**Kick-off: 3-inch self-priming trash pump, bare shaft**

Contractors and sewage plants need a pump that stands above the liquid, draws up sewage, mud and debris, and restarts without refilling. We plan 1,000 a year at a middle price. We are an iron foundry with a general machine shop. We can't cut internal taper threads, and we have no balancing machine.

**Duty**
- 60 m³/h at 20 m total head; solids to 55 mm; liquid to 60 °C.
- Filled once, it must then prime through 10 m of dry 3-inch pipe with 4 m of lift.
- The casing must hold 5 bar. The pump must be safe if left running against a shut valve.
- Priming without fresh liquid at the seal must not ruin it. A leaking seal must show outside before it spoils the bearings.

**Upkeep**
- Blockages are cleared with both pipes connected, using at most a spanner and a pry bar. Nothing may need more than 210 mm of straight pull.
- Grit wears these pumps, so lost clearance must be recoverable on site.

**Fixed interfaces**
- Frame: M16 bolts on 393.7 mm across by 228.6 mm along; pump width 500 mm at most.
- Drive: flexible coupling, up to 15 kW at 2,150 rpm. Shaft end 38.1 mm diameter by 101.6 mm, 3/8 inch key, axis 190.5 mm above the base, tip 284 to 287 mm behind the rear bolts.
- Pipes: ASME B16.1 class 125 flanges. The suction is horizontal, on the centre plane, 431.8 mm above the base, with its face 217 mm ahead of the front bolts. The discharge is vertical, 69.8 mm left of centre seen from the suction side and 76.2 mm behind the front bolts, with its face 687 mm above the base. Faces within 5 mm. Each pipe may push sideways with 1 kN.
- Some owners have 3-8 NPT screwed pipe instead, which must also connect.

**Handling**
- Dry mass under 250 kg, the limit of the usual site hoist.

The designer's answer:

## What the duty asks of the iron

15 kW at 2,150 rpm is 15,000 / 225 = 67 N m, so I design the drive for 70 N m. I take 5.9 bar as the casing's load case, to leave something over the 5 bar asked. Every passage that solids take has to clear 55 mm after casting tolerance, so I aim for well over 60 mm.

## Keeping enough liquid to prime

A vacuum pump could draw out the air, about 45 litres in 10 m of pipe. But it is a second driven machine, and it needs a float valve that keeps mud out. I let the main impeller do the work instead.

A wall divides the casing into a suction chamber in front and a discharge chamber behind, with the volute low between them. The impeller throws stored liquid and air into the discharge chamber. The air leaves, and the liquid returns through a 60 by 24 mm port low in the volute.

The high suction port helps. Its bore's lower edge is 393.7 mm above the base, 153 mm over the top of the impeller's eye. A leaking valve therefore can't siphon the eye dry.

The suction valve is a neoprene flap with a steel disc inside. A metal hinge would give rags and grit a joint to jam, so a rubber neck 36 mm wide and 4 mm thick does the bending. The seat leans 7°, so the flap's weight closes it.

## Letting 55 mm solids through

The impeller is semi-open, with two vanes. A third vane starting on the same 40 mm radius would leave 2 × 40 × sin 60° − 14 = 55 mm between the inner ends, which is no margin. With two, the limit is the vane height plus running gap: 64 + 0.4 = 64.4 mm. I estimate about 65 mm past the open flap and 66 mm at the volute outlet.

At 222 mm diameter the tip runs at 25 m/s. Half of u²/g gives about 32 m against a shut valve. A 180 mm impeller would give 21 m there, and less than 20 m once liquid flows.

## A front that opens by hand

Drawing the rotating parts out at the rear would mean uncoupling the motor for every rag. I put the clean-out in front, under the suction pipe. The cover's rim passes 16 mm below the pipe flange.

The cover carries an inner ring on four posts, with a replaceable mild steel wear plate facing the vanes. Pulling it out exposes the impeller.

A flat gasket under the cover would let the running gap change with nut torque. Instead, two 7 mm O-rings seal radially, squeezed 17%, and the cover stops on two M12 jack bolts. One turn moves it 1.75 mm, so 0.1 mm of wear is about 20° of turn. Jam nuts hold the setting.

At 5 bar the 240 mm opening pushes out with 22.6 kN, or 5.7 kN on each of four M20 studs. A preload of 7 kN needs 0.2 × 7,000 × 0.02 = 28 N m on each winged nut. With the wings pushed 54 mm from the axis, that is 28 / 0.108 = 260 N from each hand, a hard pull.

## Flat walls under pressure

The front wall is 14 mm thick and flat over a radius of about 190 mm. As a plain clamped disc at 5.9 bar it would see 0.75 × 0.59 × (190/14)² = 82 MPa, before the cover opening weakens it. The iron breaks at about 207 MPa. Thickening that wall alone would put a slow-freezing slab beside 14 mm sections, so two upright webs tie it to the dividing wall. Two more tie the rear wall.

An 8 mm weep hole lets the suction chamber run out through the drain. It also leaks while pumping: 0.62 × 50 mm² × 20 m/s is 2.2 m³/h, under 4% of the duty.

## Shaft, seal and two oil baths

The impeller screws onto a right-hand M30 × 2 thread that the drive tightens. A washer and M12 screw lock it. The weakest section is a 27 mm relief behind the thread, with 18 MPa of shear at 70 N m. The shaft is heat-treated 42CrMo4, and a stainless sleeve covers it at the seal.

Packing would need clean flushing water. A seal wetted only by the pumped liquid could run dry while priming. I use a bought silicon carbide seal with oil behind it.

The bearings, 6208 size, have their own bath. Two lip seals part the baths, and a passage between them leads outside, so a leak shows there first. The outboard bearing takes thrust and the inboard one floats.

## Two kinds of pipe

The ports are threaded flanges bolted to the casing, for screwed pipe. Flanged spools screw into them for the class 125 pipes. The spools are ductile iron because their thread roots leave under 4 mm of wall. They meet no shoulder, so one more turn can line up the bolt holes; that shortens them by 3.2 mm.

## Making a thousand a year

- **Sand castings:** the casing is grey iron, since welding a volute and two chambers from plate would take far more labour. It parts through the discharge axis, with 1° of draft. Fill cover, bearing cap, housing, flanges and seal plate are also grey iron. Front cover, impeller, spools, handle, nuts and clamp bar are ductile.
- **Bar and sheet:** the shaft, sleeve, washer and flap pin are turned. The wear plate, flap disc, strip and warning plates are laser cut. The flap support is sawn from flat bar.
- **Rubber:** the flap is transfer moulded round its disc; gaskets are die cut.
- **Bought:** bearings, seals, O-rings, relief valve, vents, gauges, plugs and fasteners.

## Order of assembly

1. Press the bearings on the shaft and fit the snap ring. Fit the lip seals and slide the shaft into the housing.
2. Fit the cap, seal plate, sleeve, seal, impeller, washer and screw.
3. Slide this unit in from the rear. The 222 mm impeller passes the 230 mm bore.
4. Clamp the flap to its support, pin it in the suction flange and bolt on both flanges.
5. Fit the wear plate and O-rings to the front cover, slide it in, set the gap and tighten the nuts.
6. Fit the spools, fill cover and clamp, then add oil and test.

## Check against the brief

- **Flow, head and priming:** to be tested.
- **Solids, 55 mm:** met; the tightest place on the main path is 64.4 mm.
- **60 °C:** met; the neoprene and nitrile serve to about 100 °C, the FKM to about 200 °C.
- **5 bar:** to be tested. I estimate a peak of 93 MPa in the casing at 5.9 bar, at a rear bolt hole. The fill cover is the weak joint: lift on its 80 mm port plus gasket pressure ask for about 7 kN, or 22 N m on the clamp screw. That takes a spanner.
- **Shut valve:** not met yet, and to be tested. The relief valve opens at 5 bar, under my 5.9 bar load case. It stands on top of the discharge chamber, because the impeller adds about 3.1 bar there that a valve on the suction side wouldn't feel. Its outlet points left, away from the fill cover and the coupling. The proof test must go higher than 5 bar, with a plug in the valve's port, and the shut-valve test must show that the nitrile seals outlast the heat. As drawn they may not: when the valve opens, the suction side can be at 5 − 3.1 = 1.9 bar, where water boils at about 132 °C. Before release the pump needs a switch that stops the drive below 100 °C, or O-rings, lip seals, gaskets and a flap of rubber that stands the full heat; neither is in the model yet.
- **Seal while priming:** to be tested.
- **Visible leak:** met by the passage between the lip seals.
- **Clearing blockages:** met. The drain plug needs a spanner, shoulders on the cover take a bar, and the wear plate clears the stud ends after 184 mm. Changing the shaft seal is another matter: the impeller leaves the front only after 220 mm, and the rotating unit the rear after 244 mm, so the buyer must say whether the 210 mm limit covers that too. For refilling afterwards, the clamp screw has a 24 mm hexagon head. Its 22 N m is 110 N on a 200 mm spanner; a 63 mm arm would ask for 350 N, and so for a tube.
- **Recovering clearance:** met by the jack bolts, which can let the cover in by 5.9 mm, and the replaceable plate.
- **Frame and width:** met; 17.5 mm holes on the given pattern, 444 mm over the ribs.
- **Drive:** met. The shaft tip is 285.7 mm behind the rear bolts, and 101.6 mm of shaft stands clear, all of it 38.1 mm across. The step up to the seal's track is under the cap, about 5 mm behind the seal's lip; outside the cap it would stop a long coupling hub.
- **Pipe flanges:** met; faces at 217.2 and 686.8 mm, still within 5 mm after the extra turn.
- **Pipe load, 1 kN:** 7 MPa at the worse spool's thread root; tightness under that load is to be tested.
- **NPT pipe:** met in fit; tightness at 5 bar is to be tested. The ports have the straight NPSC form, which takes NPT pipe with sealant, because we can't cut an internal taper. Pipe is hand-tight about 24 mm in, and the shallower port is 30.4 mm deep, which leaves (30.4 − 24) / 3.175 = 2 turns for the wrench.
- **Mass:** met at about 217 kg, which is heavy for a 3-inch pump; the webs cost about 4.5 kg. One eye at the rear would hang it nose down, so it has two M16 holes for eye bolts, which must be packed with the pump but aren't in the model yet. The middle between them is 45 mm behind the discharge axis and 20 mm right of the centre plane. I estimate the centre of gravity 20 mm behind that axis and near the centre plane, so it is 25 mm ahead of that middle and 20 mm left. On 0.8 m legs the hook is 1.1 m above it, and the nose dips 25 / 1,100, or about 1°. Sideways the pump swings about the line through the eyes, which passes 23 mm right of the centre of gravity and about 0.3 m above it. So it leans 23 / 300, or about 4°, down on the left. The first lift must confirm this.
- **Middle price:** not costed.

Two more trade-offs remain. The front cover is ductile iron, because grey iron would crack at an estimated 36 N m on each nut. Ductile iron yields at 276 MPa, or 36 × 276 / 207 = 48 N m, so the nuts must still never be struck, and a sample must survive hammered nuts; if it yields, the cover's 19 mm rim must grow thicker. The impeller goes out unbalanced; its two vanes are opposite each other, but vibration must be tested.

design.py (build123d, millimetres) builds the pieces and their assembly, and ends with product, the parts list, where each made piece names the folder of its shop programs. Its other words: bodies: what moves as one, the first standing still; joins: how the copies of a body hold; joints: a tree, each at 0 in the pose drawn; after: joints that move first; stops: copies that meet at the end of a range; followers: pushed along until they touch; order: each copy with the way it comes from, and how far; show: about six seconds of the product at work; comes_out: pulls right out; limbs: a latch, tab or flap that bends as part of its piece; yearly: how many are made in a year; spec: the ratings, loads, sizes and flows of such a product; turn: leaves its place by turning. Part 1 of 2:

FILE: design.py
"""Self-priming trash pump, 3 inch, with bare shaft and flanged spools."""
from collections import namedtuple
from functools import cache
from math import cos, radians, sin, sqrt, tan

from build123d import *


Thread = namedtuple("Thread", "d pitch drill angle depth taper", defaults=(60, 0.613, 0))  # depth in pitches; taper: from the tip to full size
M6, M8, M10, M12 = Thread(6, 1, 5), Thread(8, 1.25, 6.8), Thread(10, 1.5, 8.5), Thread(12, 1.75, 10.2)
M16, M20, M30_FINE = Thread(16, 2, 14), Thread(20, 2.5, 17.5), Thread(30, 2, 28)
NPT_300, PIPE_TAPER = Thread(88.9, 3.175, 84.55, 60, 0.8, 24), 1 / 16  # 3-8 NPT to ASME B1.20.1; the ports have its straight form, NPSC
# Small ports are Rp to ISO 7-1 and take taper R plugs, with sealant
RP_025, RP_050 = Thread(13.16, 1.337, 11.5, 55, 0.64, 6), Thread(20.96, 1.814, 18.75, 55)
RP_100, RP_125 = Thread(33.25, 2.309, 30.5, 55), Thread(41.91, 2.309, 39, 55)
CLEAR = {M6: 6.6, M8: 9, M10: 11, M12: 13.5, M16: 17.5, M20: 22}
HEX_HEAD = {M6: (10, 4), M8: (13, 5.3), M10: (16, 6.4), M12: (18, 7.5), M16: (24, 10)}  # across flats, height
LOCK_D = {M8: 14.8, M10: 18.1, M12: 21.1, M16: 27.4}
LOCK_T = {M8: 2, M10: 2.2, M12: 2.5, M16: 3.5}
TAP_DEPTH = {M6: 14, M8: 18, M10: 16, M12: 25, M16: 28, M20: 34}  # blind holes
BOLTS = {"Suction bolt": (M16, 60), "Discharge bolt": (M16, 45), "Housing bolt": (M12, 40), "Jack bolt": (M12, 55),
         "Handle screw": (M10, 25), "Cap bolt": (M8, 35), "Flap screw": (M6, 25), "Clamp screw": (M16, 70)}  # ISO 4017, lengths
PLUGS = {RP_025: (10, 2, 9.5, 8), RP_100: (14, 7, 21, 19), RP_125: (16, 6, 24, 15)}  # thread in and out, square and its height
DRIVE_SCREW_D, DRIVE_SCREW_L, DRIVE_HOLE_DEPTH = 2.5, 4, 4.5  # ISO 8746, whose grooves grip in a drilled hole

# Castings and seals
DRAFT, STOCK, WALL, CORNER, BLEND, CHAMFER = 1, 3, 14, 6, 3, 1  # every casting leans from its parting
SLOPE = tan(radians(DRAFT))
GASKET_T, GASKET_GAP = 1, 0.8  # free and squeezed
CORD, GROOVE_W, GLAND, PILOT_PLAY, LEAD_IN = 7, 8.6, 5.8, 0.2, 2  # large O-rings, squeezed 17% in grooves that they fill to 77%, and their pilots
MAIN_O_RING, INNER_O_RING, SLEEVE_O_RING = 224, 220, 31.5  # their free bores
STRETCH = 1.02  # of the large rings on their grooves, so that they don't sag on the way in

# Casing; y = 0 is the discharge axis and the parting
SHAFT_Z, SUCTION_Z, TOP_Z, DISCHARGE_X, FILL_X = 190.5, 431.8, 533.4, -69.8, 114.3
FRONT_Y, REAR_Y = -152.4, 215.9
DRUM_R, DRUM_L, DRUM_EDGE, ARCH_Z, DRUM_STRAIGHT = 219, 146, 25, 311, 44
TANK_R, TANK_FRONT, TANK_REAR, TANK_FLOOR, TANK_CORNER, TANK_EDGES = 218.5, 52, 210, 21, 100, (18, 95)
RIBS, SHORT_RIBS, RIB_Z, RIB_PITCH, RIB_W, RIB_H = 6, 2, 196.5, 47, 28, 3
SIDE_PAD = [(220, 212), (203, 162), (180, 170), (197, 220)]
FOOT_X, FOOT_W, FOOT_T, FOOT_FRONT, FOOT_REAR = 215.9, 50, 19, 101.6, 177.8
FOOT_HOLE_D, FOOT_HOLES = 17.5, [(side * 393.7 / 2, y) for side in (1, -1) for y in (-76.2, 152.4)]
LEG_ANGLE, LEG_T, LEG_H, GUSSET_T = 60, 17, 106, 13
COVER_BOSS_D, REAR_BOSS_D, REAR_FLARE = 260, 298, [(165.5, 105), (164, 185), (149.5, 202)]
DRAIN_Z, DRAIN_BOSS_Z, DRAIN_BOSS_D = 38, 45, 78
FILL_D, CLAMP_SPAN, CLAMP_LUG_R = 133, 156, 21
TOP_PAD, TONGUE = [(-45, -35), (70, -35), (62, 151), (-28, 151)], [(-16.5, -120), (61.5, -120), (66, 0), (-21, 0)]
TOP_PLUG_AT, RELIEF_AT, TOP_TAP_DEPTH, TOP_DEPTH, PAD_CORNER = (0, -103), (41, 127), 28, 120, 16
LIFT_Y, LIFT_Z, LIFT_RIB_W, FRONT_LIFT = 190, 526, 38, (40, -100)  # the rib and the front of the top are tapped for lifting eyes
MAIN_BORE, RING_BORE, PLATE_BORE, PORT_D, PORT_L = 240, 236, 230, 80, 95
RING_Y, RING_OD, REAR_RING_Y = -61, 280, 178  # rings inside the casing that carry the bores
VOLUTE_FRONT, VOLUTE_REAR, VOLUTE_WALL = -31, 45, 16
VOLUTE_TOP, VOLUTE_LOW, CUTWATER = (-11, 130), (25, 166), 22  # centre and radius of each half turn, angle
PRIMING_PORT, PRIMING_AT, DRAIN_D, DRAIN_DEPTH = (60, 24), (50, 51), 26, 20
INLET_D, INLET_Y, NOTCH_W, NOTCH_TOP = 116, -112, 50, 83  # opening that the flap passes
BOSS_WALL, SUCTION_BOSS_L = 8, 54  # metal round each blind hole
TIE_X, TIE_Z, FRONT_TIE, REAR_TIE = 99, 278, (115, 18), (60, 14)  # webs in line with the upper studs: height and thickness
WEEP_D, WEEP_L, WEEP_Y, WEEP_TILT = 8, 36, -70, 30  # lets the suction chamber run out into the drain
MOUTH, MOUTH_ANGLE = 2, 30  # chamfer that leads an O-ring into its bore
MOUTH_L = MOUTH / tan(radians(MOUTH_ANGLE))

# Flanges and spools, ASME B16.1 class 125
FLANGE_D, FLANGE_PCD, FLANGE_T, FLANGE_HOLE_D, BORE_D = 190.5, 152.4, 19, 19, 76.2
SUCTION_FACE_Y, DISCHARGE_FACE_Z, FLANGE_HUB_D = -185.2, 564.6, 114
SUCTION_T = FRONT_Y - GASKET_GAP - SUCTION_FACE_Y
DISCHARGE_T = DISCHARGE_FACE_Z - TOP_Z - GASKET_GAP
OVERALL_L, OVERALL_H, HANDLE_TO_SHAFT_END = 731.5, 686.8, 683.3
SUCTION_PIPE_D, DISCHARGE_PIPE_D = 102, 93
TAPPING_AT, TAPPING_R, TAPPING_W = 66, 55, 57
NIPPLE_IN, NIPPLE_THREAD_L, SOCKET_L = 27, 32, 32  # a turn past hand-tight, with room for another to line up the bolt holes
NIPPLE_OUT = 8  # the pipe ends clear of the port, so that the taper can wedge

# Flap valve
SEAT_D, SEAT_OUT, SEAT_TILT = 102, 12, 7
FLAP_D, FLAP_T, NECK_W, NECK_T, HINGE_AT, FLAP_SWING = 96, 12, 36, 4, 56, 45
DISC_D, DISC_T, DISC_PIN_D, DIMPLE_D, DIMPLE_DEPTH, ANCHORS, ANCHOR_D, ANCHOR_PCD = 84, 4, 14, 4, 1.5, 6, 8, 50
TAB_AT, TAB_W, TAB_H, TAB_T, TAB_HOLES = 71, 40, 14, 11.5, [(-12, 0), (12, 0)]
SPACER_D, SPACER_L, STRIP_T, SHEET_CORNER = 8, 10, 3, 2
SLOT_W, SLOT_H, SLOT_R, SLOT_DEPTH, SUPPORT_L = 50, 14.3, 4.5, 24, 23.5
SLOT_AT = TAB_AT * cos(radians(SEAT_TILT))
PIN_D, PIN_HOLE_D, PIN_L, PIN_THREAD_L, PIN_OUT, PIN_HEAD = 7.9, 8, 40, 9.7, 2, (18, 6)

# Rotating assembly
SHIM_T, SHIMS = 0.5, 3
HOUSING_Y = REAR_Y + SHIMS * SHIM_T
SHAFT_END_Y = FOOT_HOLES[1][1] + 284.2 + SHIMS * SHIM_T
DRIVE_D, DRIVE_L, DRIVE_TAPER = 38.1, 101.6, (294, 298)
KEY_W, KEY_L, KEYWAY_W, KEYWAY_FLANK, KEYWAY_L = 9.55, 50.8, 9.53, 4.8, 76.2  # 3/8 inch to ASME B17.1, at the tight end of class 2
KEYWAY_FLOOR = sqrt(DRIVE_D ** 2 - KEYWAY_W ** 2) / 2 - KEYWAY_FLANK
SHAFT_L, NOSE_L, NOSE_RELIEF, NOSE_RELIEF_D, SLEEVE_STOP, INBOARD_STOP, COLLAR_D = 400, 32, 4.15, 27, 82, 155, 48
SHAFT_Y, CENTRE_D = SHAFT_END_Y - SHAFT_L, 7  # centre hole in the drive end
BEARING_ID, BEARING_OD, BEARING_W, RACES, BALL_D, JOURNAL_D = 40, 80, 18, (52.6, 67.4), 12, 40.01  # 6208 on k5 seats
LOCATING_D, LOCATING_T, LOCATING_AT = 86.6, 1.7, 13  # outer ring of the 6208 NR
CLIP_D, CLIP_T, CLIP_W = 37.5, 1.75, 1.85  # groove to DIN 471
LIP_OD, LIP_W, TRACK_D, FLARE = 62, 10, 39.9, 0.7  # lip seals to DIN 3760, tracks that the bearings slip over, and lead-ins
SLEEVE_ID, SLEEVE_OD, SLEEVE_L, SLEEVE_PLAY = 32, 38.1, 51.5, 0.04
SLEEVE_CORD, SLEEVE_RECESS_D, SLEEVE_RECESS_L = 1.5, 34.4, 2.2
SEAL_OD, SEAL_HEAD_L, SEAL_SEAT_L = 54, 28.6, 11.1  # type 21 seal for 1.5 inch
SUCTION_SPOOL_L, DISCHARGE_SPOOL_L = OVERALL_L - SHAFT_END_Y + SUCTION_FACE_Y, OVERALL_H - DISCHARGE_FACE_Z
HUB_Y = SHAFT_Y + SLEEVE_STOP - SLEEVE_L - SHIM_T

# Impeller and wear plate
IMPELLER_D, HUB_D, HUB_L, SHROUD_T, VANE_H, VANE_T = 222, 62, 32, 9, 64, 14
VANE = [(40, 0), (72, -73), (106.5, -121)]  # radius and angle of the middle line
BACK_RIBS, BACK_RIB_W, BACK_RIB_H, BACK_RIB_L, HUB_FOOT_D = 6, 8, 2.5, 80, 82
CONE_D, CONE_TOP_D, CONE_H, CONE_RIM, CONE_BORE, CONE_SEAT = 44, 24, 12, 4, 20, 5  # the screw's head lies flush, so that solids pass the eye
WEAR_D, WEAR_T, WEAR_GAP, EYE_D, EYE_MOUTH_D, WEAR_HOLES = 234, 9.5, 0.4, 100, 124, [(-82, 0), (82, 0)]
SINK_D, SINK_UNDER = 22.4, 0.3
WEAR_Y = HUB_Y - HUB_L - VANE_H - WEAR_GAP

# Bearing housing, measured from the front of its ears, and cap
LIP_D, LIP_T, EAR_T, EAR_PCD, EAR_R = 247, 4, 15, 266.7, 17
BOWL_R, BOWL_L, BOWL_TOP, BOWL_FLAT, NECK_D, HOUSING_L, PAD_W = 107, 55, 113.5, 63.5, 123, 92, 38
SEAL_VENT_AT, BEARING_VENT_AT, VENT_TILT = 28, 73, 30
KEEL_TILT, KEEL_R, KEEL_L, OIL_DRAIN_R = 15, 122, 27, 107
HOUSING_FRONT, SQUARE, SQUARE_R, SQUARE_T, SQUARE_PCD, REGISTER_D = 132, 160, 18, 15, 175, 116
PILOT_L, PILOT_GROOVE, WAIST = 22, 7, [(68, -72), (105, -36)]
BARREL_NOSE = -91
OIL_ROOM = [(55, -72, 9), (96, -31, 9), (96, -6, 5), (52, -6, 5), (52, -50), (42, -58), (42, BARREL_NOSE, 4), (0, BARREL_NOSE)]
OIL_R, OIL_END, OIL_LOFT, WEB = 95, 43, 56, (34, 82)  # rest of the seal's oil room
SUMP_FLOOR, SUMP_H, SUMP_START, BARREL_D, BARREL_ENDS = -50, 97, 4, 88, (-20, 72)  # the bearings' oil room
LAND, LAND_D, LEAK_D, LEAK_R, LEAK_L, LEAK_POCKET = (-79, -61), 54, 12, 82, 112, (16, 57, 12)
GAUGES, SUMP_DRAIN, PORT_DEPTH, PORT_REACH = [(77, -24), (46, 68)], (45, 26), 22, 44
CAP_T, CAP_BOSS_D, CAP_PCD = 16.5, 74, 104
CAP_Y = HOUSING_Y + HOUSING_L + GASKET_GAP
CAP_L = SHAFT_END_Y - DRIVE_L - CAP_Y
CAP_STEPS = [(90, 1), (BEARING_OD + 0.02, 5), (72, 12)]  # diameter and depth
CAP_SHOULDER = CAP_STEPS[-1][1] + LEAD_IN + LIP_W  # the lip seal is pressed against it from inside
OUTBOARD_STOP = HOUSING_Y + HOUSING_L - LOCATING_AT - SHAFT_Y
INBOARD_SEAT = SHAFT_Y + INBOARD_STOP - BEARING_W - HOUSING_Y - 2  # the inboard bearing floats

# Seal plate, measured from its gasket face
PLATE_Y = HOUSING_Y - HOUSING_FRONT - GASKET_GAP
PLATE_DEPTH, PLATE_T, REGISTER_L, SEAL_BOSS_D, SEAL_BOSS_L, SEAL_ROOM_D, THROAT_D = 36, 14, 4, 90, 30, 70, 44
SEAT_FLOOR = HUB_Y + SHIM_T + SEAL_HEAD_L + SEAL_SEAT_L - PLATE_Y
SEAT_DEPTH, REGISTER_PLAY = 9, 0.1

# Back cover, measured from the back of its ears
COVER_D, RIM_ID, RIM_T, STUD_PCD, STUD_EAR_R, JACK_EAR_R, EAR_BLEND = 260, 227, 19, 279.4, 23, 16, 14
PRY_R, PRY_W, PRY_FROM = 128, 22, 28  # shoulders beside the stud ears
JACKS = [(-STUD_PCD / 2, 0), (STUD_PCD / 2, 0)]
DOME_R, DOME_TOP, SPOKE_W, SPOKE_R, PAD_H = 380, 27, 16, 85, 29
EMBOSS = 1
ARROW_R, ARROW_W, ARROW_HEAD, ARROW_TAIL = 91, 4.5, (104, 114), (75, 64, 66)
LABELS = [((4.7, -9.2), (49, 13)), ((4.5, 9.8), (50, 29))]  # lands for two labels: their tilt on the dome, and size
COVER_DEPTH, COVER_PILOT_L, COVER_PILOT_ID, COVER_GROOVE, DOME_INSIDE = 120.5, 27, 214, 11, 10
RING_T, RING_GROOVE, POST_D, POST_PCD, POST_FOOT_D, POST_BLEND = 23, 7, 30, 196, 38, 12
COVER_Y = WEAR_Y - WEAR_T - COVER_DEPTH
HANDLE_AT, HANDLE_SPAN, HANDLE_FOOT_W, HANDLE_FOOT_T, GRIP_D, HANDLE_LEG = 14, 152.4, 26, 10, 19, (63, 52, 11)
HANDLE_HOLES = [(-HANDLE_SPAN / 2, 0), (HANDLE_SPAN / 2, 0)]
HANDLE_H = HANDLE_TO_SHAFT_END - SHAFT_END_Y + COVER_Y - PAD_H
NUT_D, NUT_H, NUT_CROWN, WING_D, WING_KNEE, WING_L, WING_ANGLE = 34, 17, 2, 15, 29, 51, 40
STUD_L, STUD_OUT, STUD_THREAD_L = 85, 60, 46  # DIN 939; the short end jams on its run-out in the casing
JACK_L = BOLTS["Jack bolt"][1]
SIGN_T, COVER_SIGN, COVER_SIGN_AT, COVER_SIGN_HOLES = 0.5, (88, 48), (0, 48), [(-40, 20), (40, 20)]

# Fill cover and its clamp
LID_T, LID_TOP, LID_PAD_D, LID_TAB_W, LID_TAB_L, LID_TAB_UNDER = 9.5, 14, 96, 84, 83, 7
SPIGOT_D, SPIGOT_L, FILL_GASKET_ID = 76, 4, 77
FILL_SIGN, FILL_SIGN_AT, FILL_SIGN_HOLES = (48, 78), (49, 0), [(0, -35), (0, 35)]
BAR_Z, BAR_T, BAR_W, HOOK_R, HOOK_SLOT, BAR_BOSS_D, BAR_H, BAR_RIB_L, BAR_RIB_W = 564, 20, 48, 28, 17, 32, 39, 47, 9
HOOK_LIP_AT, HOOK_LIP_D, HOOK_LIP_H = (18, 91), 9, 3
CLAMP_BOLT_L = 75
SCREW_Z = TOP_Z + GASKET_GAP + LID_TOP
TOP_PORTS = [(DISCHARGE_X, 0), (FILL_X, 0)]
CLAMP_BOLTS = [(FILL_X, -CLAMP_SPAN / 2), (FILL_X, CLAMP_SPAN / 2)]

UP, DOWN = (Align.CENTER, Align.CENTER, Align.MIN), (Align.CENTER, Align.CENTER, Align.MAX)
ABOVE, BELOW, RIGHT = (Align.CENTER, Align.MIN), (Align.CENTER, Align.MAX), (Align.MIN, Align.CENTER)
CUT, KEEP = Mode.SUBTRACT, Mode.INTERSECT


def polar(radius, angle):
    return radius * cos(radians(angle)), radius * sin(radians(angle))


def four(pcd, x=0, y=0):
    """A bolt circle of four holes that straddle the centre lines."""
    return [(x + u, y + v) for u, v in (polar(pcd / 2, angle) for angle in (45, 135, 225, 315))]


def front(y, z=SHAFT_Z):
    """A place in the pump's middle plane whose z points to the suction side."""
    return Plane((0, y, z), (1, 0, 0), (0, -1, 0)).location


def rear(y):
    """A place on the shaft whose z points to the drive end."""
    return Plane((0, y, SHAFT_Z), (-1, 0, 0), (0, 1, 0)).location


def on_keel(radius):
    """A place on the sloping face under the housing's neck."""
    return Pos(0, -radius, KEEL_L + (KEEL_R - radius) * tan(radians(KEEL_TILT))) * Rot(X=KEEL_TILT)


BOLT_CIRCLES = [(front(FRONT_Y), STUD_PCD, M20), (front(FRONT_Y, SUCTION_Z), FLANGE_PCD, M16), (Pos(DISCHARGE_X, 0, TOP_Z), FLANGE_PCD, M16)]
SHAFT_AXIS = Axis((0, 0, SHAFT_Z), (0, 1, 0))
SEAT = Pos(0, 0, -SEAT_OUT) * Rot(X=SEAT_TILT)
TAB = SEAT * Pos(0, TAB_AT) * Rot(Y=180)
PIN = Pos(0, FLANGE_D / 2, SUCTION_T / 2) * Rot(X=-90)
LARGE_TAPPING = Pos(0, TAPPING_R, -TAPPING_AT) * Rot(X=-90)
SMALL_TAPPING = Rot(Z=-90) * LARGE_TAPPING
SEAL_VENT = Pos(0, BOWL_TOP - SEAL_VENT_AT * SLOPE, SEAL_VENT_AT) * Rot(X=-90)
BEARING_VENT = Pos(0, NECK_D / 2 + (HOUSING_L - 2 - BEARING_VENT_AT) * tan(radians(VENT_TILT)), BEARING_VENT_AT) * Rot(X=VENT_TILT - 90)
SUMP_PLUG = Pos(SUMP_DRAIN[0], -BOWL_FLAT, SUMP_DRAIN[1]) * Rot(X=90)
KEY_SEAT = Pos(0, KEYWAY_FLOOR, SHAFT_L) * Rot(X=-90)
WEEP = Pos(0, WEEP_Y, DRAIN_Z) * Rot(X=WEEP_TILT) * Pos(Z=WEEP_L)
OIL_PORTS = [(SEAL_VENT, RP_025, PORT_DEPTH), (BEARING_VENT, RP_050, PORT_REACH), (on_keel(OIL_DRAIN_R), RP_025, PORT_REACH),
             (SUMP_PLUG, RP_025, PORT_DEPTH), *[(Pos(*at, BOWL_L), RP_050, PORT_DEPTH) for at in GAUGES]]


def profile(*points):
    """A section through (radius, z) points; a third number rounds that corner."""
    with BuildSketch(Plane.XZ) as sketch:
        Polygon(*[point[:2] for point in points], align=None)
        for r, z, radius in (point for point in points if len(point) == 3):
            fillet(sketch.vertices().sort_by_distance((r, z, 0))[0], radius)
    return sketch.sketch


def drawn(sketch, amount, angle=DRAFT):
    """A sketch extruded away from the parting, with draft."""
    plane, bodies = Plane(sketch.faces()[0]), []
    for face in sketch.faces():
        with BuildPart() as body:
            extrude(face, amount, dir=plane.z_dir)
            draft(body.faces() - body.faces().filter_by(plane), plane, angle if amount > 0 else -angle)
        bodies.append(body.solid())
    return Part(bodies)


def roots(body, z):
    """The edges where something rises from the flat at that height."""
    flat = body.faces().filter_by(Plane.XY).filter_by_position(Axis.Z, z - 0.1, z + 0.1)[0]
    return [edge for wire in flat.inner_wires() for edge in wire.edges()]


def boss(d, length):
    """A drafted boss whose top lies at each active place."""
    Cone(d / 2 + length * SLOPE, d / 2, length, align=DOWN)


def tapped(thread, depth=None):
    """A tapped hole at each active place, drilled two pitches deeper."""
    depth = depth or TAP_DEPTH[thread]
    with Locations((0, 0, 1)):
        Cylinder(thread.d / 2, depth + 1, align=DOWN, mode=CUT)
        Cylinder(thread.drill / 2, depth + 1 + 2 * thread.pitch, align=DOWN, mode=CUT)


def drilled(d, depth):
    """A passage with the drill's point at each active place."""
    add(revolve(profile((0, 1), (d / 2, 1), (d / 2, -depth), (0, -depth - 0.3 * d)), mode=Mode.PRIVATE), mode=CUT)

def grooved_pilot(bore, top, length, groove):
    """Half section, from the top down, of a pilot with an O-ring groove and a lead-in."""
    r, root, end = (bore - PILOT_PLAY) / 2, bore / 2 - GLAND, top - length
    upper, lower = top - groove, top - groove - GROOVE_W
    return [(r, top), (r, upper), (root, upper), (root, lower), (r, lower), (r, end + LEAD_IN), (r - LEAD_IN / 2, end)]


def flared(radius, z, way):
    """Half section of the mouth of a seat that runs that way along z."""
    return [(radius + FLARE, z), (radius, z + way * LEAD_IN)]


def tapered(thread, tip, shoulder):
    """Half section, from the tip up, of a male pipe thread with its chamfer."""
    r, lead = thread.d / 2, thread.depth * thread.pitch
    small = r - (thread.taper - lead) * PIPE_TAPER / 2
    return [(small - lead, tip), (small, tip + lead), (r, tip + thread.taper), (r, shoulder)]

def drum(inset):
    """The front of the casing, round the suction chamber."""
    with BuildPart() as body:
        with BuildSketch(front(0, ARCH_Z - DRUM_STRAIGHT / 2)) as outline:
            SlotCenterToCenter(DRUM_STRAIGHT, 2 * (DRUM_R - inset), rotation=90)
        add(drawn(outline.sketch, DRUM_L - inset))
        fillet(body.edges().group_by(Axis.Y)[0], DRUM_EDGE - inset)
    return body.part


def tank(inset):
    """The rear of the casing, round the volute and the discharge chamber."""
    r, floor = TANK_R - inset, TANK_FLOOR + inset
    with BuildPart() as body:
        with BuildSketch(Plane.XZ) as outline:
            with BuildLine():
                arch = CenterArc((0, ARCH_Z), r, 0, 180)
                FilletPolyline(arch @ 1, (-r, floor), (r, floor), arch @ 0, radius=TANK_CORNER - inset)
            make_face()
        add(drawn(outline.sketch, TANK_FRONT - inset))
        add(drawn(outline.sketch, inset - TANK_REAR))
        for end, radius in zip((0, -1), TANK_EDGES):
            fillet(body.edges().group_by(Axis.Y)[end], radius - inset)
    return body.part


def both_sides(body):
    return [body, body.mirror(Plane.YZ)]


def casing_on_feet():
    """Tank and drum on two feet with sloping legs and gussets, and the pads above them."""
    run, heel, top = 1 / tan(radians(LEG_ANGLE)), FOOT_X - FOOT_W, FOOT_T + FOOT_REAR * SLOPE
    shin, sole = heel + LEG_T / sin(radians(LEG_ANGLE)), -STOCK - 2
    foot = profile((heel - sole * run, sole), (FOOT_X, sole), (FOOT_X, top), (shin - top * run, top), (shin - LEG_H * run, LEG_H), (heel - LEG_H * run, LEG_H))
    gusset = profile((heel, top / 2), (FOOT_X - 1, top / 2), (FOOT_X - 1, LEG_H), (shin - LEG_H * run - 5, LEG_H))
    with BuildPart() as body:
        add([tank(0), drum(0)])
        add(both_sides(drawn(foot, FOOT_FRONT, DRAFT * FOOT_REAR / FOOT_FRONT) + drawn(foot, -FOOT_REAR)))
        fillet(body.edges(Select.NEW).filter_by(lambda edge: edge.center().Y < -TANK_FRONT - 1), CORNER)
        add(both_sides(drawn(gusset, GUSSET_T / 2, 5) + drawn(gusset, -GUSSET_T / 2, 5)))
        fillet(body.edges(Select.NEW).filter_by(lambda edge: abs(abs(edge.center().Y) - GUSSET_T / 2) < 0.1), CORNER)
        add(both_sides(drawn(Pos(Y=-TANK_FRONT / 2) * profile(*SIDE_PAD[::-1]), DRUM_L - TANK_FRONT / 2 - 1)))
    return body.part


def casing_ribs():
    """Bands round the drum; the lowest two run out against the tank."""
    with BuildPart() as ribs:
        for k in range(RIBS):
            with BuildSketch(front(0, RIB_Z + k * RIB_PITCH)) as band:
                Rectangle(2 * DRUM_R - 2 if k < SHORT_RIBS else 3 * DRUM_R, RIB_W)
            add(drawn(band.sketch, DRUM_L + 2 * RIB_H))
        add(drum(-RIB_H), mode=KEEP)
        flanks = ribs.faces().filter_by(lambda face: abs(face.normal_at().Z) > 0.99)
        chamfer(flanks.edges().filter_by(lambda edge: edge.center().Y < -1), RIB_H - 0.5)
    return ribs.part


def casing_top():
    """The pad that carries the discharge flange, the fill cover, a plug, the relief valve and the front lifting eye."""
    with BuildPart() as top:
        with BuildSketch(Plane.XY.offset(TOP_Z + 2 * STOCK)):
            with BuildLine():
                CenterArc((FILL_X, 0), FILL_D / 2, 90, 360)
                for at in CLAMP_BOLTS:
                    CenterArc(at, CLAMP_LUG_R, 0, 360)
            make_hull()
            with Locations((DISCHARGE_X, 0)):
                Circle(FLANGE_D / 2)
            for corners in (TOP_PAD, TONGUE):
                with BuildSketch() as pad:
                    Polygon(*corners, align=None)
                    fillet(pad.vertices(), PAD_CORNER)
        extrude(amount=-TOP_DEPTH)
        for way in (1, -1):
            split(bisect_by=Plane((0, 0, TOP_Z + 2 * STOCK - 1), z_dir=(0, way * SLOPE, 1)), keep=Keep.BOTTOM)
    return top.part


def casing_casting():
    """The outside of the casing as cast, with stock on its four machined sides."""
    face = STOCK - FRONT_Y
    with BuildPart() as lifting_rib:
        with BuildSketch(front(0, LIFT_Z + LIFT_Y * SLOPE)) as section:
            Rectangle(LIFT_RIB_W + 2 * TANK_REAR * SLOPE, TOP_DEPTH, align=BELOW)
        add(drawn(section.sketch, 1 - TANK_REAR))
        fillet(lifting_rib.faces().sort_by(Axis.Y)[-1].edges().filter_by(Axis.Z), PAD_CORNER)
        fillet(lifting_rib.faces().sort_by(Axis.Z)[-1].edges().sort_by(Axis.Y)[1:], CORNER)
    with BuildPart() as casting:
        for body in (casing_on_feet(), casing_ribs(), casing_top(), lifting_rib.part):
            add(body)
        with Locations(front(-face, SUCTION_Z)):
            boss(FLANGE_D, SUCTION_BOSS_L)
        with Locations(front(-face, DRAIN_BOSS_Z)):
            boss(DRAIN_BOSS_D, face)
        with Locations(front(-face)):
            boss(COVER_BOSS_D, face - TANK_FRONT / 2)
            for places, radius in ((four(STUD_PCD), STUD_EAR_R), (JACKS, JACK_EAR_R)):
                with Locations(*places):
                    boss(2 * radius, face - TANK_FRONT / 2)
        with BuildSketch(front(0) * Pos(VOLUTE_LOW[0], 0)) as bulge:
            Circle(VOLUTE_LOW[1] + VOLUTE_WALL + 2)
        add([drawn(bulge.sketch, length) for length in (VOLUTE_WALL - VOLUTE_FRONT, -VOLUTE_REAR - VOLUTE_WALL)])
        rear_boss = profile((0, REAR_FLARE[0][1]), *REAR_FLARE, (REAR_BOSS_D / 2, REAR_Y + STOCK), (0, REAR_Y + STOCK))
        revolve(rear(0) * rear_boss, SHAFT_AXIS)
    return casting.part


def spiral(wall):
    """The volute's outline, two half turns that grow anticlockwise from the cutwater."""
    with BuildSketch() as outline:
        with BuildLine():
            top = CenterArc((VOLUTE_TOP[0], 0), VOLUTE_TOP[1] + wall, CUTWATER, 180 - CUTWATER)
            low = CenterArc((VOLUTE_LOW[0], 0), VOLUTE_LOW[1] + wall, 180, 180)
            Polyline(low @ 1, ((low @ 1).X, ((low @ 1).X - VOLUTE_TOP[0]) * tan(radians(CUTWATER))), top @ 0)
        make_face()
    return outline.sketch


def inlet_outline():
    with BuildSketch() as outline:
        RectangleRounded(NOTCH_W, NOTCH_TOP, CORNER, align=ABOVE)
        Circle(INLET_D / 2)
    return outline.sketch


def ties(height, thick, y):
    """Two upright webs with round edges that tie the flat end wall at y to the dividing wall."""
    start = WALL / 2 - TANK_FRONT
    with BuildPart() as web:
        with BuildSketch(front(start, TIE_Z + height / 2) * Pos(X=TIE_X)):
            SlotOverall(height, thick, rotation=90)
        extrude(amount=start - y)
    return both_sides(web.part)


def casing_rooms():
    # Suction chamber, volute, discharge chamber, priming port and drain
    with BuildPart() as volute:
        with BuildSketch(front(VOLUTE_REAR)):
            add(spiral(0))
        extrude(amount=VOLUTE_REAR - VOLUTE_FRONT)
        outlet = volute.faces().filter_by(GeomType.PLANE).sort_by(Axis.Z)[-1]  # keeps the volute's full width, so that solids pass
        fillet(volute.edges().filter_by(Plane.XZ) - outlet.edges(), CORNER)
    with BuildPart() as rooms:
        add(drum(WALL))
        split(bisect_by=Plane.XZ.offset(TANK_FRONT))
        fillet(rooms.edges().group_by(Axis.Y)[-1], CORNER)
        add(ties(*FRONT_TIE, FRONT_Y), mode=CUT)
        fillet(rooms.edges(Select.NEW), CORNER)
        add(tank(WALL))
        add(ties(*REAR_TIE, REAR_Y), mode=CUT)
        fillet(rooms.edges(Select.NEW), CORNER)
        with BuildSketch(front(VOLUTE_REAR + VOLUTE_WALL)):
            add(spiral(VOLUTE_WALL))
            Rectangle(DRUM_R, SHAFT_Z, align=(Align.MIN, Align.MAX))
        extrude(amount=VOLUTE_REAR + VOLUTE_WALL + TANK_FRONT - WALL / 2, mode=CUT)
        for start, end, d in ((RING_Y, VOLUTE_FRONT, RING_OD), (REAR_RING_Y, REAR_Y, REAR_BOSS_D)):
            with Locations(rear(start)):
                Cylinder(d / 2, end - start, align=UP, mode=CUT)
        for place, pcd, thread in BOLT_CIRCLES:
            with Locations(place), Locations(*four(pcd)):
                Cylinder(thread.d / 2 + BOSS_WALL, TAP_DEPTH[thread] + 2 * BOSS_WALL, align=DOWN, mode=CUT)
        with Locations((*FRONT_LIFT, TOP_Z)):
            Cylinder(M16.d / 2 + BOSS_WALL, TAP_DEPTH[M16] + 2 * BOSS_WALL, align=DOWN, mode=CUT)
        add(volute.part)
        with BuildSketch(front(VOLUTE_REAR + VOLUTE_WALL + 1, 0) * Pos(*PRIMING_AT)):
            SlotOverall(*PRIMING_PORT)
        extrude(amount=VOLUTE_WALL + 2)
        with Locations(front(FRONT_Y - STOCK, DRAIN_Z)):
            Cylinder(DRAIN_D / 2, STOCK - FRONT_Y, align=DOWN)
        add(drawn(front(INLET_Y, SUCTION_Z) * inlet_outline(), INLET_Y - FRONT_Y + STOCK))
        with Locations(Pos(Z=TOP_Z + STOCK)), Locations(*TOP_PORTS):
            Cylinder(PORT_D / 2, PORT_L, align=DOWN)
    return rooms.part


def make_casing():
    main, ring, plate = MAIN_BORE / 2, RING_BORE / 2, PLATE_BORE / 2
    with BuildPart() as casing:
        add(casing_casting())
        add(casing_rooms(), mode=CUT)
        with Locations((0, FRONT_Y, 0)):
            Box(3 * DRUM_R, REAR_Y - FRONT_Y, TOP_Z, align=(Align.CENTER, Align.MIN, Align.MIN), mode=KEEP)
        bores = profile((0, FRONT_Y), (main + MOUTH, FRONT_Y), (main, FRONT_Y + MOUTH_L), (main, RING_Y), (ring, RING_Y + MOUTH_L), (ring, 0),
                        (plate, 0), (plate, REAR_RING_Y), (main, REAR_RING_Y), (main, REAR_Y - MOUTH_L), (main + MOUTH, REAR_Y), (0, REAR_Y))
        revolve(rear(0) * bores, SHAFT_AXIS, mode=CUT)
        with Locations(*FOOT_HOLES):
            Cylinder(FOOT_HOLE_D / 2, FOOT_T + STOCK, align=UP, mode=CUT)
        for place, pcd, thread in [*BOLT_CIRCLES, (rear(REAR_Y), EAR_PCD, M12)]:
            with Locations(place), Locations(*four(pcd)):
                tapped(thread)
        with Locations(*[(*at, TOP_Z) for at in [*CLAMP_BOLTS, FRONT_LIFT]], (0, LIFT_Y, LIFT_Z)):
            tapped(M16)
        with Locations(front(FRONT_Y, DRAIN_Z)):
            tapped(RP_100, DRAIN_DEPTH)
        with Locations(WEEP):
            drilled(WEEP_D, WEEP_L)
        for at, thread in ((TOP_PLUG_AT, RP_025), (RELIEF_AT, RP_050)):
            with Locations((*at, TOP_Z)):
                tapped(thread, TOP_TAP_DEPTH)
    return casing.part


def make_discharge_flange():
    r, hub = FLANGE_D / 2, FLANGE_HUB_D / 2
    with BuildPart() as flange:
        revolve(profile((0, 0), (r, 0), (r - FLANGE_T * SLOPE, FLANGE_T), (hub, FLANGE_T), (hub, DISCHARGE_T - CHAMFER), (hub - CHAMFER, DISCHARGE_T), (0, DISCHARGE_T)))
        Hole(NPT_300.d / 2)
        with Locations(*four(FLANGE_PCD)):
            Hole(CLEAR[M16] / 2)
    return flange.part


def make_suction_flange():
    with BuildPart() as flange:
        Cylinder(SEAT_D / 2, 2 * SEAT_OUT, align=DOWN)
        split(bisect_by=Plane(SEAT))
        Cone(FLANGE_D / 2, FLANGE_D / 2 - SUCTION_T * SLOPE, SUCTION_T, align=UP)
        Hole(BORE_D / 2)
        with Locations((0, 0, SUCTION_T)):
            Cylinder(NPT_300.d / 2, SOCKET_L, align=DOWN, mode=CUT)
        with Locations(*four(FLANGE_PCD)):
            Hole(CLEAR[M16] / 2)
        with BuildSketch(Pos(0, SLOT_AT)):
            RectangleRounded(SLOT_W, SLOT_H, SLOT_R)
        extrude(amount=SLOT_DEPTH, mode=CUT)
        with Locations(PIN):
            Hole(RP_025.d / 2, FLANGE_D / 2 - SLOT_AT)
            Hole(PIN_HOLE_D / 2, PIN_L + 1)
    return flange.part


def spool_body(pipe_d, length, pads):
    """A flange whose face is z = 0, with a pipe that hangs down toward a port at that length."""
    with BuildPart() as body:
        Cone(pipe_d / 2, pipe_d / 2 + length * SLOPE, length - NIPPLE_OUT, rotation=(0, 0, 225), align=DOWN)
        add(pads)
        fillet(body.edges(Select.NEW).filter_by(lambda edge: edge.center().Z < -FLANGE_T), BLEND)
        Cone(FLANGE_D / 2 - FLANGE_T * SLOPE, FLANGE_D / 2, FLANGE_T, align=DOWN)
        fillet(body.edges(Select.NEW), CORNER)
    return body.part


def spool_ends(length):
    """The threaded nipple, the bore, the bolt holes and the large tapping."""
    tip, shoulder = -length - NIPPLE_IN, NIPPLE_OUT - length
    revolve(profile((0, tip), *tapered(NPT_300, tip, shoulder), (0, shoulder)))
    Hole(BORE_D / 2)
    with Locations(*four(FLANGE_PCD)):
        Hole(FLANGE_HOLE_D / 2)
    with Locations(LARGE_TAPPING):
        Hole(RP_125.d / 2, TAPPING_R / 2)


def discharge_spool_casting():
    """Two pads run down from the flange to the tappings."""
    reach = TAPPING_AT - FLANGE_T / 2
    with BuildPart() as pad:
        with BuildSketch():
            with BuildLine():
                end = CenterArc((0, 0), TAPPING_W / 2, DRAFT, 180 - 2 * DRAFT)
                Polyline(end @ 1, end @ 1 + (end % 1) * reach, end @ 0 - (end % 0) * reach, end @ 0)
            make_face()
        extrude(amount=-TAPPING_R / 2 + CORNER)
        fillet(pad.edges().group_by(Axis.Z)[-1].sort_by(Axis.Y)[1:], 2)
    return spool_body(DISCHARGE_PIPE_D, DISCHARGE_SPOOL_L, [place * Rot(X=-DRAFT) * pad.part for place in (LARGE_TAPPING, SMALL_TAPPING)])


def suction_spool_casting():
    with BuildPart() as pad:
        boss(TAPPING_W, TAPPING_R / 2)
    return spool_body(SUCTION_PIPE_D, SUCTION_SPOOL_L, LARGE_TAPPING * pad.part)


def make_discharge_spool():
    with BuildPart() as spool:
        add(discharge_spool_casting())
        spool_ends(DISCHARGE_SPOOL_L)
        with Locations(SMALL_TAPPING):
            Hole(RP_025.d / 2, TAPPING_R / 2)
    return spool.part


def make_suction_spool():
    with BuildPart() as spool:
        add(suction_spool_casting())
        spool_ends(SUCTION_SPOOL_L)
    return spool.part


def make_flap_disc():
    with BuildPart() as disc:
        Cylinder(DISC_D / 2, DISC_T)
        with Locations(Rot(X=180) * Pos(Z=DISC_T / 2)):  # centres it in the mould; blind, so that back pressure bears on the steel
            drilled(DIMPLE_D, DIMPLE_DEPTH)
        with PolarLocations(ANCHOR_PCD / 2, ANCHORS):  # rubber runs through these and ties its two skins together
            Hole(ANCHOR_D / 2)
    return disc.part


def make_flap():
    """Rubber round the steel disc, a neck that is the hinge, and a tab by which it is clamped."""
    with BuildPart() as flap:
        Cylinder(FLAP_D / 2, FLAP_T, align=DOWN)
        fillet(flap.edges().sort_by(Axis.Z)[0], NECK_T)
        Box(NECK_W, TAB_AT, NECK_T, align=(Align.CENTER, Align.MIN, Align.MAX))
        with Locations((0, TAB_AT)):
            Box(TAB_W, TAB_H, TAB_T, align=DOWN)
            with Locations(*TAB_HOLES):
                Hole(SPACER_D / 2)
        neck = flap.faces().sort_by_distance((0, HINGE_AT, -NECK_T))[0]
        fillet(neck.edges() - neck.edges().filter_by(Axis.Y), BLEND)
        with Locations((0, 0, -FLAP_T / 2)):
            add(make_flap_disc(), mode=CUT)
            Cylinder(DISC_PIN_D / 2, DISC_T, mode=CUT)
            Cylinder(DISC_PIN_D / 2, FLAP_T, align=DOWN, mode=CUT)  # left by the pin that holds the disc in the mould
    return flap.part


def make_flap_support():
    with BuildPart() as support:
        with Locations((0, 0, SUPPORT_L)):
            Box(TAB_W, TAB_H, 2 * SUPPORT_L, align=DOWN)
        split(bisect_by=Plane(Pos(0, -SLOT_AT) * SEAT))
        with Locations((0, -SLOT_AT)):
            with Locations(PIN):
                Hole(PIN_HOLE_D / 2, PIN_L)
            with Locations(TAB), Locations(*TAB_HOLES):
                tapped(M6)
    return support.part


def make_flap_strip():
    with BuildPart() as strip:
        with BuildSketch():
            RectangleRounded(TAB_W, TAB_H, SHEET_CORNER)
        extrude(amount=STRIP_T)
        with Locations(*TAB_HOLES):
            Hole(CLEAR[M6] / 2)
    return strip.part


def crown(across, height):
    """The chamfer on top of a hexagon, from the inside outward."""
    return [(0.48 * across, height), (0.6 * across, height - 0.12 * across * tan(radians(30)))]


@cache
def hexagon(across, height):
    inner, outer = crown(across, height)
    with BuildPart() as head:
        with BuildSketch():
            RegularPolygon(across / 2, 6, major_radius=False)
        extrude(amount=height)
        revolve(profile((0, 0), (outer[0], 0), outer, inner, (0, height)), mode=KEEP)
    return head.part


def make_flap_pin():
    pin = PIN_D / 2
    with BuildPart() as flap_pin:
        add(Pos(Z=PIN_OUT) * hexagon(*PIN_HEAD))
        revolve(profile((0, -PIN_L), (pin - 1, -PIN_L), (pin, 1 - PIN_L), (pin, -PIN_THREAD_L), *tapered(RP_025, -PIN_THREAD_L, PIN_OUT), (0, PIN_OUT)))
    return flap_pin.part


def dome(top, radius):
    """What lies under the cover's dome, with its crown at that height."""
    with BuildPart() as body:
        with Locations((0, 0, top - DOME_R)):
            Sphere(DOME_R, rotation=(0, 90, 0))
        Cylinder(radius, 4 * DOME_TOP, mode=KEEP)
    return body.part


def cover_hollow():
    # The inside of the lid, blended round the feet of the posts
    with BuildPart() as hollow:
        with BuildSketch(Plane.XY.offset(-COVER_PILOT_L)) as outline:
            Circle(COVER_PILOT_ID / 2)
            with Locations(*four(POST_PCD)):
                Circle(POST_FOOT_D / 2, mode=CUT)
            fillet([v for v in outline.vertices() if abs(v.Y) > 1 and Vector(v).length > COVER_PILOT_ID / 2 - 1], POST_BLEND)
        extrude(amount=COVER_PILOT_L + DOME_TOP)
        add(dome(DOME_INSIDE, COVER_D / 2), mode=KEEP)
        fillet(hollow.faces().filter_by(GeomType.SPHERE).edges(), CORNER)
    return hollow.part

def cover_outline():
    with BuildSketch() as outline:
        Circle(COVER_D / 2)
        with PolarLocations(0, 2):
            for start, end in ((PRY_FROM, 45), (135, 180 - PRY_FROM)):
                SlotArc(Edge.make_circle(PRY_R, start_angle=start, end_angle=end), PRY_W)
        for places, radius in ((four(STUD_PCD), STUD_EAR_R), (JACKS, JACK_EAR_R)):
            with Locations(*places):
                Circle(radius)
        edges = outline.wire().order_edges()
        nooks = [b @ 0 for a, b in zip(edges, [*edges[1:], edges[0]]) if (a % 1).get_angle(b % 0) > 1]
        fillet([outline.vertices().sort_by_distance(at)[0] for at in nooks], EAR_BLEND)
    return outline.sketch


def cover_pad():
    """The flat under the handle and the warning plate."""
    with BuildSketch(Plane.XY.offset(PAD_H)) as pad:
        with Locations((0, HANDLE_AT)):
            SlotCenterToCenter(HANDLE_SPAN, HANDLE_FOOT_W)
        with Locations(COVER_SIGN_AT):
            RectangleRounded(COVER_SIGN[0] + 4, COVER_SIGN[1] + 4, 3)
    return pad.sketch

def cover_lid():
    """The outer lid: rim, ears, spokes, dome, pads and the rotation arrow."""
    with BuildSketch(Plane.XY.offset(RIM_T)) as recess:
        Circle(RIM_ID / 2)
        for count, start in ((4, 45), (2, 0)):
            with PolarLocations(SPOKE_R, count, start):
                Rectangle(SPOKE_R, SPOKE_W, align=RIGHT, mode=CUT)
        fillet(recess.vertices(), 3)
    with BuildSketch(Plane.XY.offset(RIM_T)) as arrow:
        SlotArc(Edge.make_circle(ARROW_R, start_angle=ARROW_TAIL[0] - 2, end_angle=ARROW_HEAD[0] + 1), ARROW_W)
        Polygon(polar(ARROW_R - ARROW_W, ARROW_HEAD[0]), polar(ARROW_R + ARROW_W, ARROW_HEAD[0]), polar(ARROW_R, ARROW_HEAD[1]), align=None)
        Polygon(*[polar(ARROW_R + across * ARROW_W, ARROW_TAIL[end]) for across, end in ((1, 1), (1, 0), (-1, 0), (-1, 1), (0, 2))], align=None)
    with BuildPart() as lid:
        add(drawn(cover_outline(), RIM_T))
        fillet(lid.edges().group_by(Axis.Z)[-1], 2)
        add(drawn(recess.sketch, -RIM_T / 2 - 2, 10) - dome(DOME_TOP, COVER_D / 2), mode=CUT)
        add(dome(DOME_TOP, SPOKE_R - 1).split(Plane.XY.offset(RIM_T / 2)))
        add([drawn(arrow.sketch, -CORNER, -20), drawn(cover_pad(), RIM_T / 2 - PAD_H, -5)])
        for tilt, size in LABELS:
            with BuildSketch(Pos(Z=DOME_TOP - DOME_R) * Rot(*tilt, 0) * Pos(Z=DOME_R + EMBOSS)) as land:
                RectangleRounded(*size, 2)
            add(drawn(land.sketch, -3 * EMBOSS, -45))
    return lid.part


def cover_posts():
    # Liquid falls between the posts to the eye of the inner ring
    r, foot, ring, lid = POST_D / 2, (POST_FOOT_D - 1) / 2, RING_T - COVER_DEPTH, -COVER_PILOT_L
    post = profile((0, ring), (r, ring), (r, lid, BLEND), (foot, lid), (foot, lid + 1), (0, lid + 1))
    with BuildPart() as posts:
        with Locations(*four(POST_PCD)):
            add(revolve(post, mode=Mode.PRIVATE))
    return posts.part


def make_back_cover():
    ring = RING_T - COVER_DEPTH
    with BuildPart() as cover:
        add(cover_lid())
        revolve(profile((0, 0), *grooved_pilot(MAIN_BORE, 0, COVER_PILOT_L, COVER_GROOVE), (0, -COVER_PILOT_L)))
        add(cover_hollow(), mode=CUT)
        revolve(profile((EYE_MOUTH_D / 2, ring), *grooved_pilot(RING_BORE, ring, RING_T, RING_GROOVE), (EYE_D / 2, -COVER_DEPTH)))
        add(cover_posts())
        with Locations(*four(STUD_PCD)):
            Hole(CLEAR[M20] / 2)
        with Locations(*JACKS):
            Hole(M12.d / 2)
        with Locations((0, HANDLE_AT, PAD_H)), Locations(*HANDLE_HOLES):
            tapped(M10)
        with Locations((*COVER_SIGN_AT, PAD_H)), Locations(*COVER_SIGN_HOLES):
            Hole(DRIVE_SCREW_D / 2, DRIVE_HOLE_DEPTH)
        with Locations((0, 0, ring)), Locations(*WEAR_HOLES):
            Hole(CLEAR[M10] / 2, RING_T)
    return cover.part


def make_wear_plate():
    with BuildPart() as plate:
        Cylinder(WEAR_D / 2, WEAR_T, align=DOWN)
        Hole(EYE_D / 2)
        with Locations(*WEAR_HOLES):
            CounterSinkHole(CLEAR[M10] / 2, SINK_D / 2 + SINK_UNDER, counter_sink_angle=90)
    return plate.part


def handle_casting():
    (root, knee, leg), foot, grip = HANDLE_LEG, HANDLE_FOOT_T, GRIP_D / 2
    half, centre, end = HANDLE_FOOT_W / 2, HANDLE_H - grip, HANDLE_SPAN / 2 + HANDLE_FOOT_W
    side = profile((root - leg, -STOCK), (end, -STOCK), (end, foot), (root, foot, 3), (knee, HANDLE_H + 1), (knee - leg, HANDLE_H + 1))
    with BuildPart() as handle:
        with PolarLocations(0, 2):
            add(drawn(side, half + 1) + drawn(side, -half - 1))
        with BuildSketch(Plane.YZ):
            with BuildLine():
                tip = CenterArc((0, centre), grip, 4, 172)
                Polyline(tip @ 1, (-half - 0.5, 0), (half + 0.5, 0), tip @ 0)
            make_face()
        extrude(amount=end, both=True, mode=KEEP)
        with BuildSketch():
            SlotCenterToCenter(HANDLE_SPAN, HANDLE_FOOT_W)
        extrude(amount=HANDLE_H + 1, mode=KEEP)
        with Locations((0, 0, centre)):
            Cylinder(grip - 0.3, 2 * knee - leg / 2, rotation=(0, 90, 0))
    return handle.part


def make_handle():
    with BuildPart() as handle:
        add(handle_casting())
        with Locations(*HANDLE_HOLES):
            Hole(CLEAR[M10] / 2)
    return handle.part


def hand_nut_casting():
    knee, rise = (WING_KNEE, NUT_H / 2), polar(WING_L, WING_ANGLE)
    tip = (knee[0] + rise[0], knee[1] + rise[1])
    with BuildPart() as nut:
        with BuildLine(Plane.XZ) as path:
            FilletPolyline((-tip[0], tip[1]), (-knee[0], knee[1]), knee, tip, radius=WING_D)
        with BuildSketch(path.wire() ^ 0):
            Circle(WING_D / 2)
        sweep()
        fillet(nut.faces().filter_by(GeomType.PLANE).edges(), 3)
        revolve(Rot(Z=90) * profile((0, 0), (NUT_D / 2, 0), (NUT_D / 2, NUT_H), (2, NUT_H + NUT_CROWN), (0, NUT_H + NUT_CROWN)))
    return nut.part


def make_hand_nut():
    with BuildPart() as nut:
        add(hand_nut_casting())
        Hole(M20.d / 2)
    return nut.part


def sign(size, holes):
    """A warning plate, without its lettering."""
    with BuildPart() as plate:
        with BuildSketch():
            RectangleRounded(*size, SHEET_CORNER)
            with Locations(*holes):
                Circle(DRIVE_SCREW_D / 2 + 0.25, mode=CUT)
        extrude(amount=SIGN_T)
    return plate.part


def make_cover_warning_plate():
    return sign(COVER_SIGN, COVER_SIGN_HOLES)


def make_fill_warning_plate():
    return sign(FILL_SIGN, FILL_SIGN_HOLES)


def fill_cover_casting():
    r = FILL_D / 2
    with BuildPart() as cover:
        with BuildSketch(Plane.XY.offset(LID_TAB_UNDER)) as pad:
            RectangleRounded(LID_TAB_L, LID_TAB_W, CORNER, align=RIGHT)
            Circle(LID_PAD_D / 2)
            fillet(pad.vertices().group_by(Axis.X)[0], 2 * CORNER)
        add(drawn(pad.sketch, LID_TOP - LID_TAB_UNDER, 5))
        fillet(cover.edges().group_by(Axis.Z)[-1], 2)
        revolve(Rot(Z=180) * profile((0, 0), (r - 0.2, 0), (r, LID_TAB_UNDER), (r - 0.2, LID_T, 1), (0, LID_T)))
    return cover.part


def make_fill_cover():
    with BuildPart() as cover:
        add(fill_cover_casting())
        Cylinder(SPIGOT_D / 2, SPIGOT_L, align=DOWN)
        with Locations((*FILL_SIGN_AT, LID_TOP)), Locations(*FILL_SIGN_HOLES):
            Hole(DRIVE_SCREW_D / 2, DRIVE_HOLE_DEPTH)
    return cover.part


def clamp_bar_casting():
    reach = CLAMP_SPAN / 2
    with BuildSketch() as plan:
        Rectangle(BAR_W, CLAMP_SPAN)
        with PolarLocations(reach, 2, 90):
            Circle(HOOK_R)
        with PolarLocations(0, 2):  # the hooks open the way that tightening turns the bar
            SlotArc(Edge.make_circle(reach, start_angle=60, end_angle=90), HOOK_SLOT, mode=CUT)
    with BuildPart() as bar:
        add(drawn(plan.sketch, BAR_T))
        with Locations((0, 0, BAR_H)):
            boss(BAR_BOSS_D, BAR_H - BAR_T / 2)
        fillet(bar.edges(Select.NEW), BLEND)
        with BuildSketch(Plane.XY.offset(BAR_T)):
            Rectangle(BAR_RIB_W, 2 * BAR_RIB_L)
        with BuildSketch(Plane.XY.offset(BAR_H)):
            Rectangle(BAR_RIB_W - 2, BAR_BOSS_D - 2)
        loft(ruled=True)
        with PolarLocations(0, 2), Locations((*HOOK_LIP_AT, BAR_T + HOOK_LIP_H)):
            boss(HOOK_LIP_D, HOOK_LIP_H)
    return bar.part


def make_clamp_bar():
    with BuildPart() as bar:
        add(clamp_bar_casting())
        Hole(M16.d / 2)
    return bar.part


def square():
    """The joint between seal plate and bearing housing."""
    with BuildSketch() as outline:
        RectangleRounded(SQUARE, SQUARE, SQUARE_R)
    return outline.sketch


def gasket(outline, opening, pcd=None, thread=None):
    with BuildPart() as sheet:
        with BuildSketch():
            add(outline)
            add(opening, mode=CUT)
            if pcd:
                with Locations(*four(pcd)):
                    Circle(CLEAR[thread] / 2, mode=CUT)
        extrude(amount=GASKET_T / 2, both=True)
    return sheet.part


def make_discharge_gasket():
    return gasket(Circle(FLANGE_D / 2), Circle(NPT_300.d / 2), FLANGE_PCD, M16)


def make_suction_gasket():
    return gasket(Circle(FLANGE_D / 2), inlet_outline(), FLANGE_PCD, M16)


def make_fill_gasket():
    return gasket(Circle(FILL_D / 2 - 1), Circle(FILL_GASKET_ID / 2))


def make_seal_plate_gasket():
    return gasket(square(), Circle(REGISTER_D / 2 + 0.5), SQUARE_PCD, M12)


def make_cap_gasket():
    return gasket(Circle(NECK_D / 2), Circle(CAP_STEPS[0][0] / 2), CAP_PCD, M8)


def impeller_casting(stock):
    """Hub, shroud, back ribs and two backward-curved vanes; the parting is the shroud's front."""
    back, hub, rim, rib = HUB_L - SHROUD_T, HUB_D / 2 + stock, IMPELLER_D / 2 + 2 * STOCK, BACK_RIB_H + stock
    with BuildPart() as casting:
        revolve(profile((0, -stock), (hub - stock / 5, -stock), (hub, back - rib), (HUB_FOOT_D / 2 - rib, back - rib),
                        (HUB_FOOT_D / 2, back), (rim - 0.2, back), (rim, HUB_L), (0, HUB_L)))
        with BuildSketch(Plane.XY.offset(back)) as ribs:
            with PolarLocations(HUB_D / 2 - BACK_RIB_W, BACK_RIBS, 15):
                Rectangle(BACK_RIB_L, BACK_RIB_W, align=RIGHT)
        with BuildSketch(Plane.XY.offset(HUB_L)) as vanes:
            with PolarLocations(0, 2):
                SlotArc(Edge.make_three_point_arc(*[polar(*point) for point in VANE]), VANE_T)
        add([drawn(ribs.sketch, -rib, 10), drawn(vanes.sketch, VANE_H + stock)])
        fillet(roots(casting, HUB_L), BLEND)
    return casting.part


def make_impeller():
    with BuildPart() as impeller:
        add(impeller_casting(0))
        Cylinder(IMPELLER_D / 2, HUB_L + VANE_H, align=UP, mode=KEEP)
        Hole(M30_FINE.d / 2)  # right-handed, so the drive tightens it against the sleeve
    return impeller.part


def make_impeller_washer():
    with BuildPart() as washer:
        revolve(profile((0, 0), (CONE_D / 2, 0), (CONE_D / 2, CONE_RIM), (CONE_TOP_D / 2, CONE_H), (0, CONE_H)))
        with Locations((0, 0, CONE_H)):
            CounterBoreHole(CLEAR[M12] / 2, CONE_BORE / 2, CONE_H - CONE_SEAT)
    return washer.part
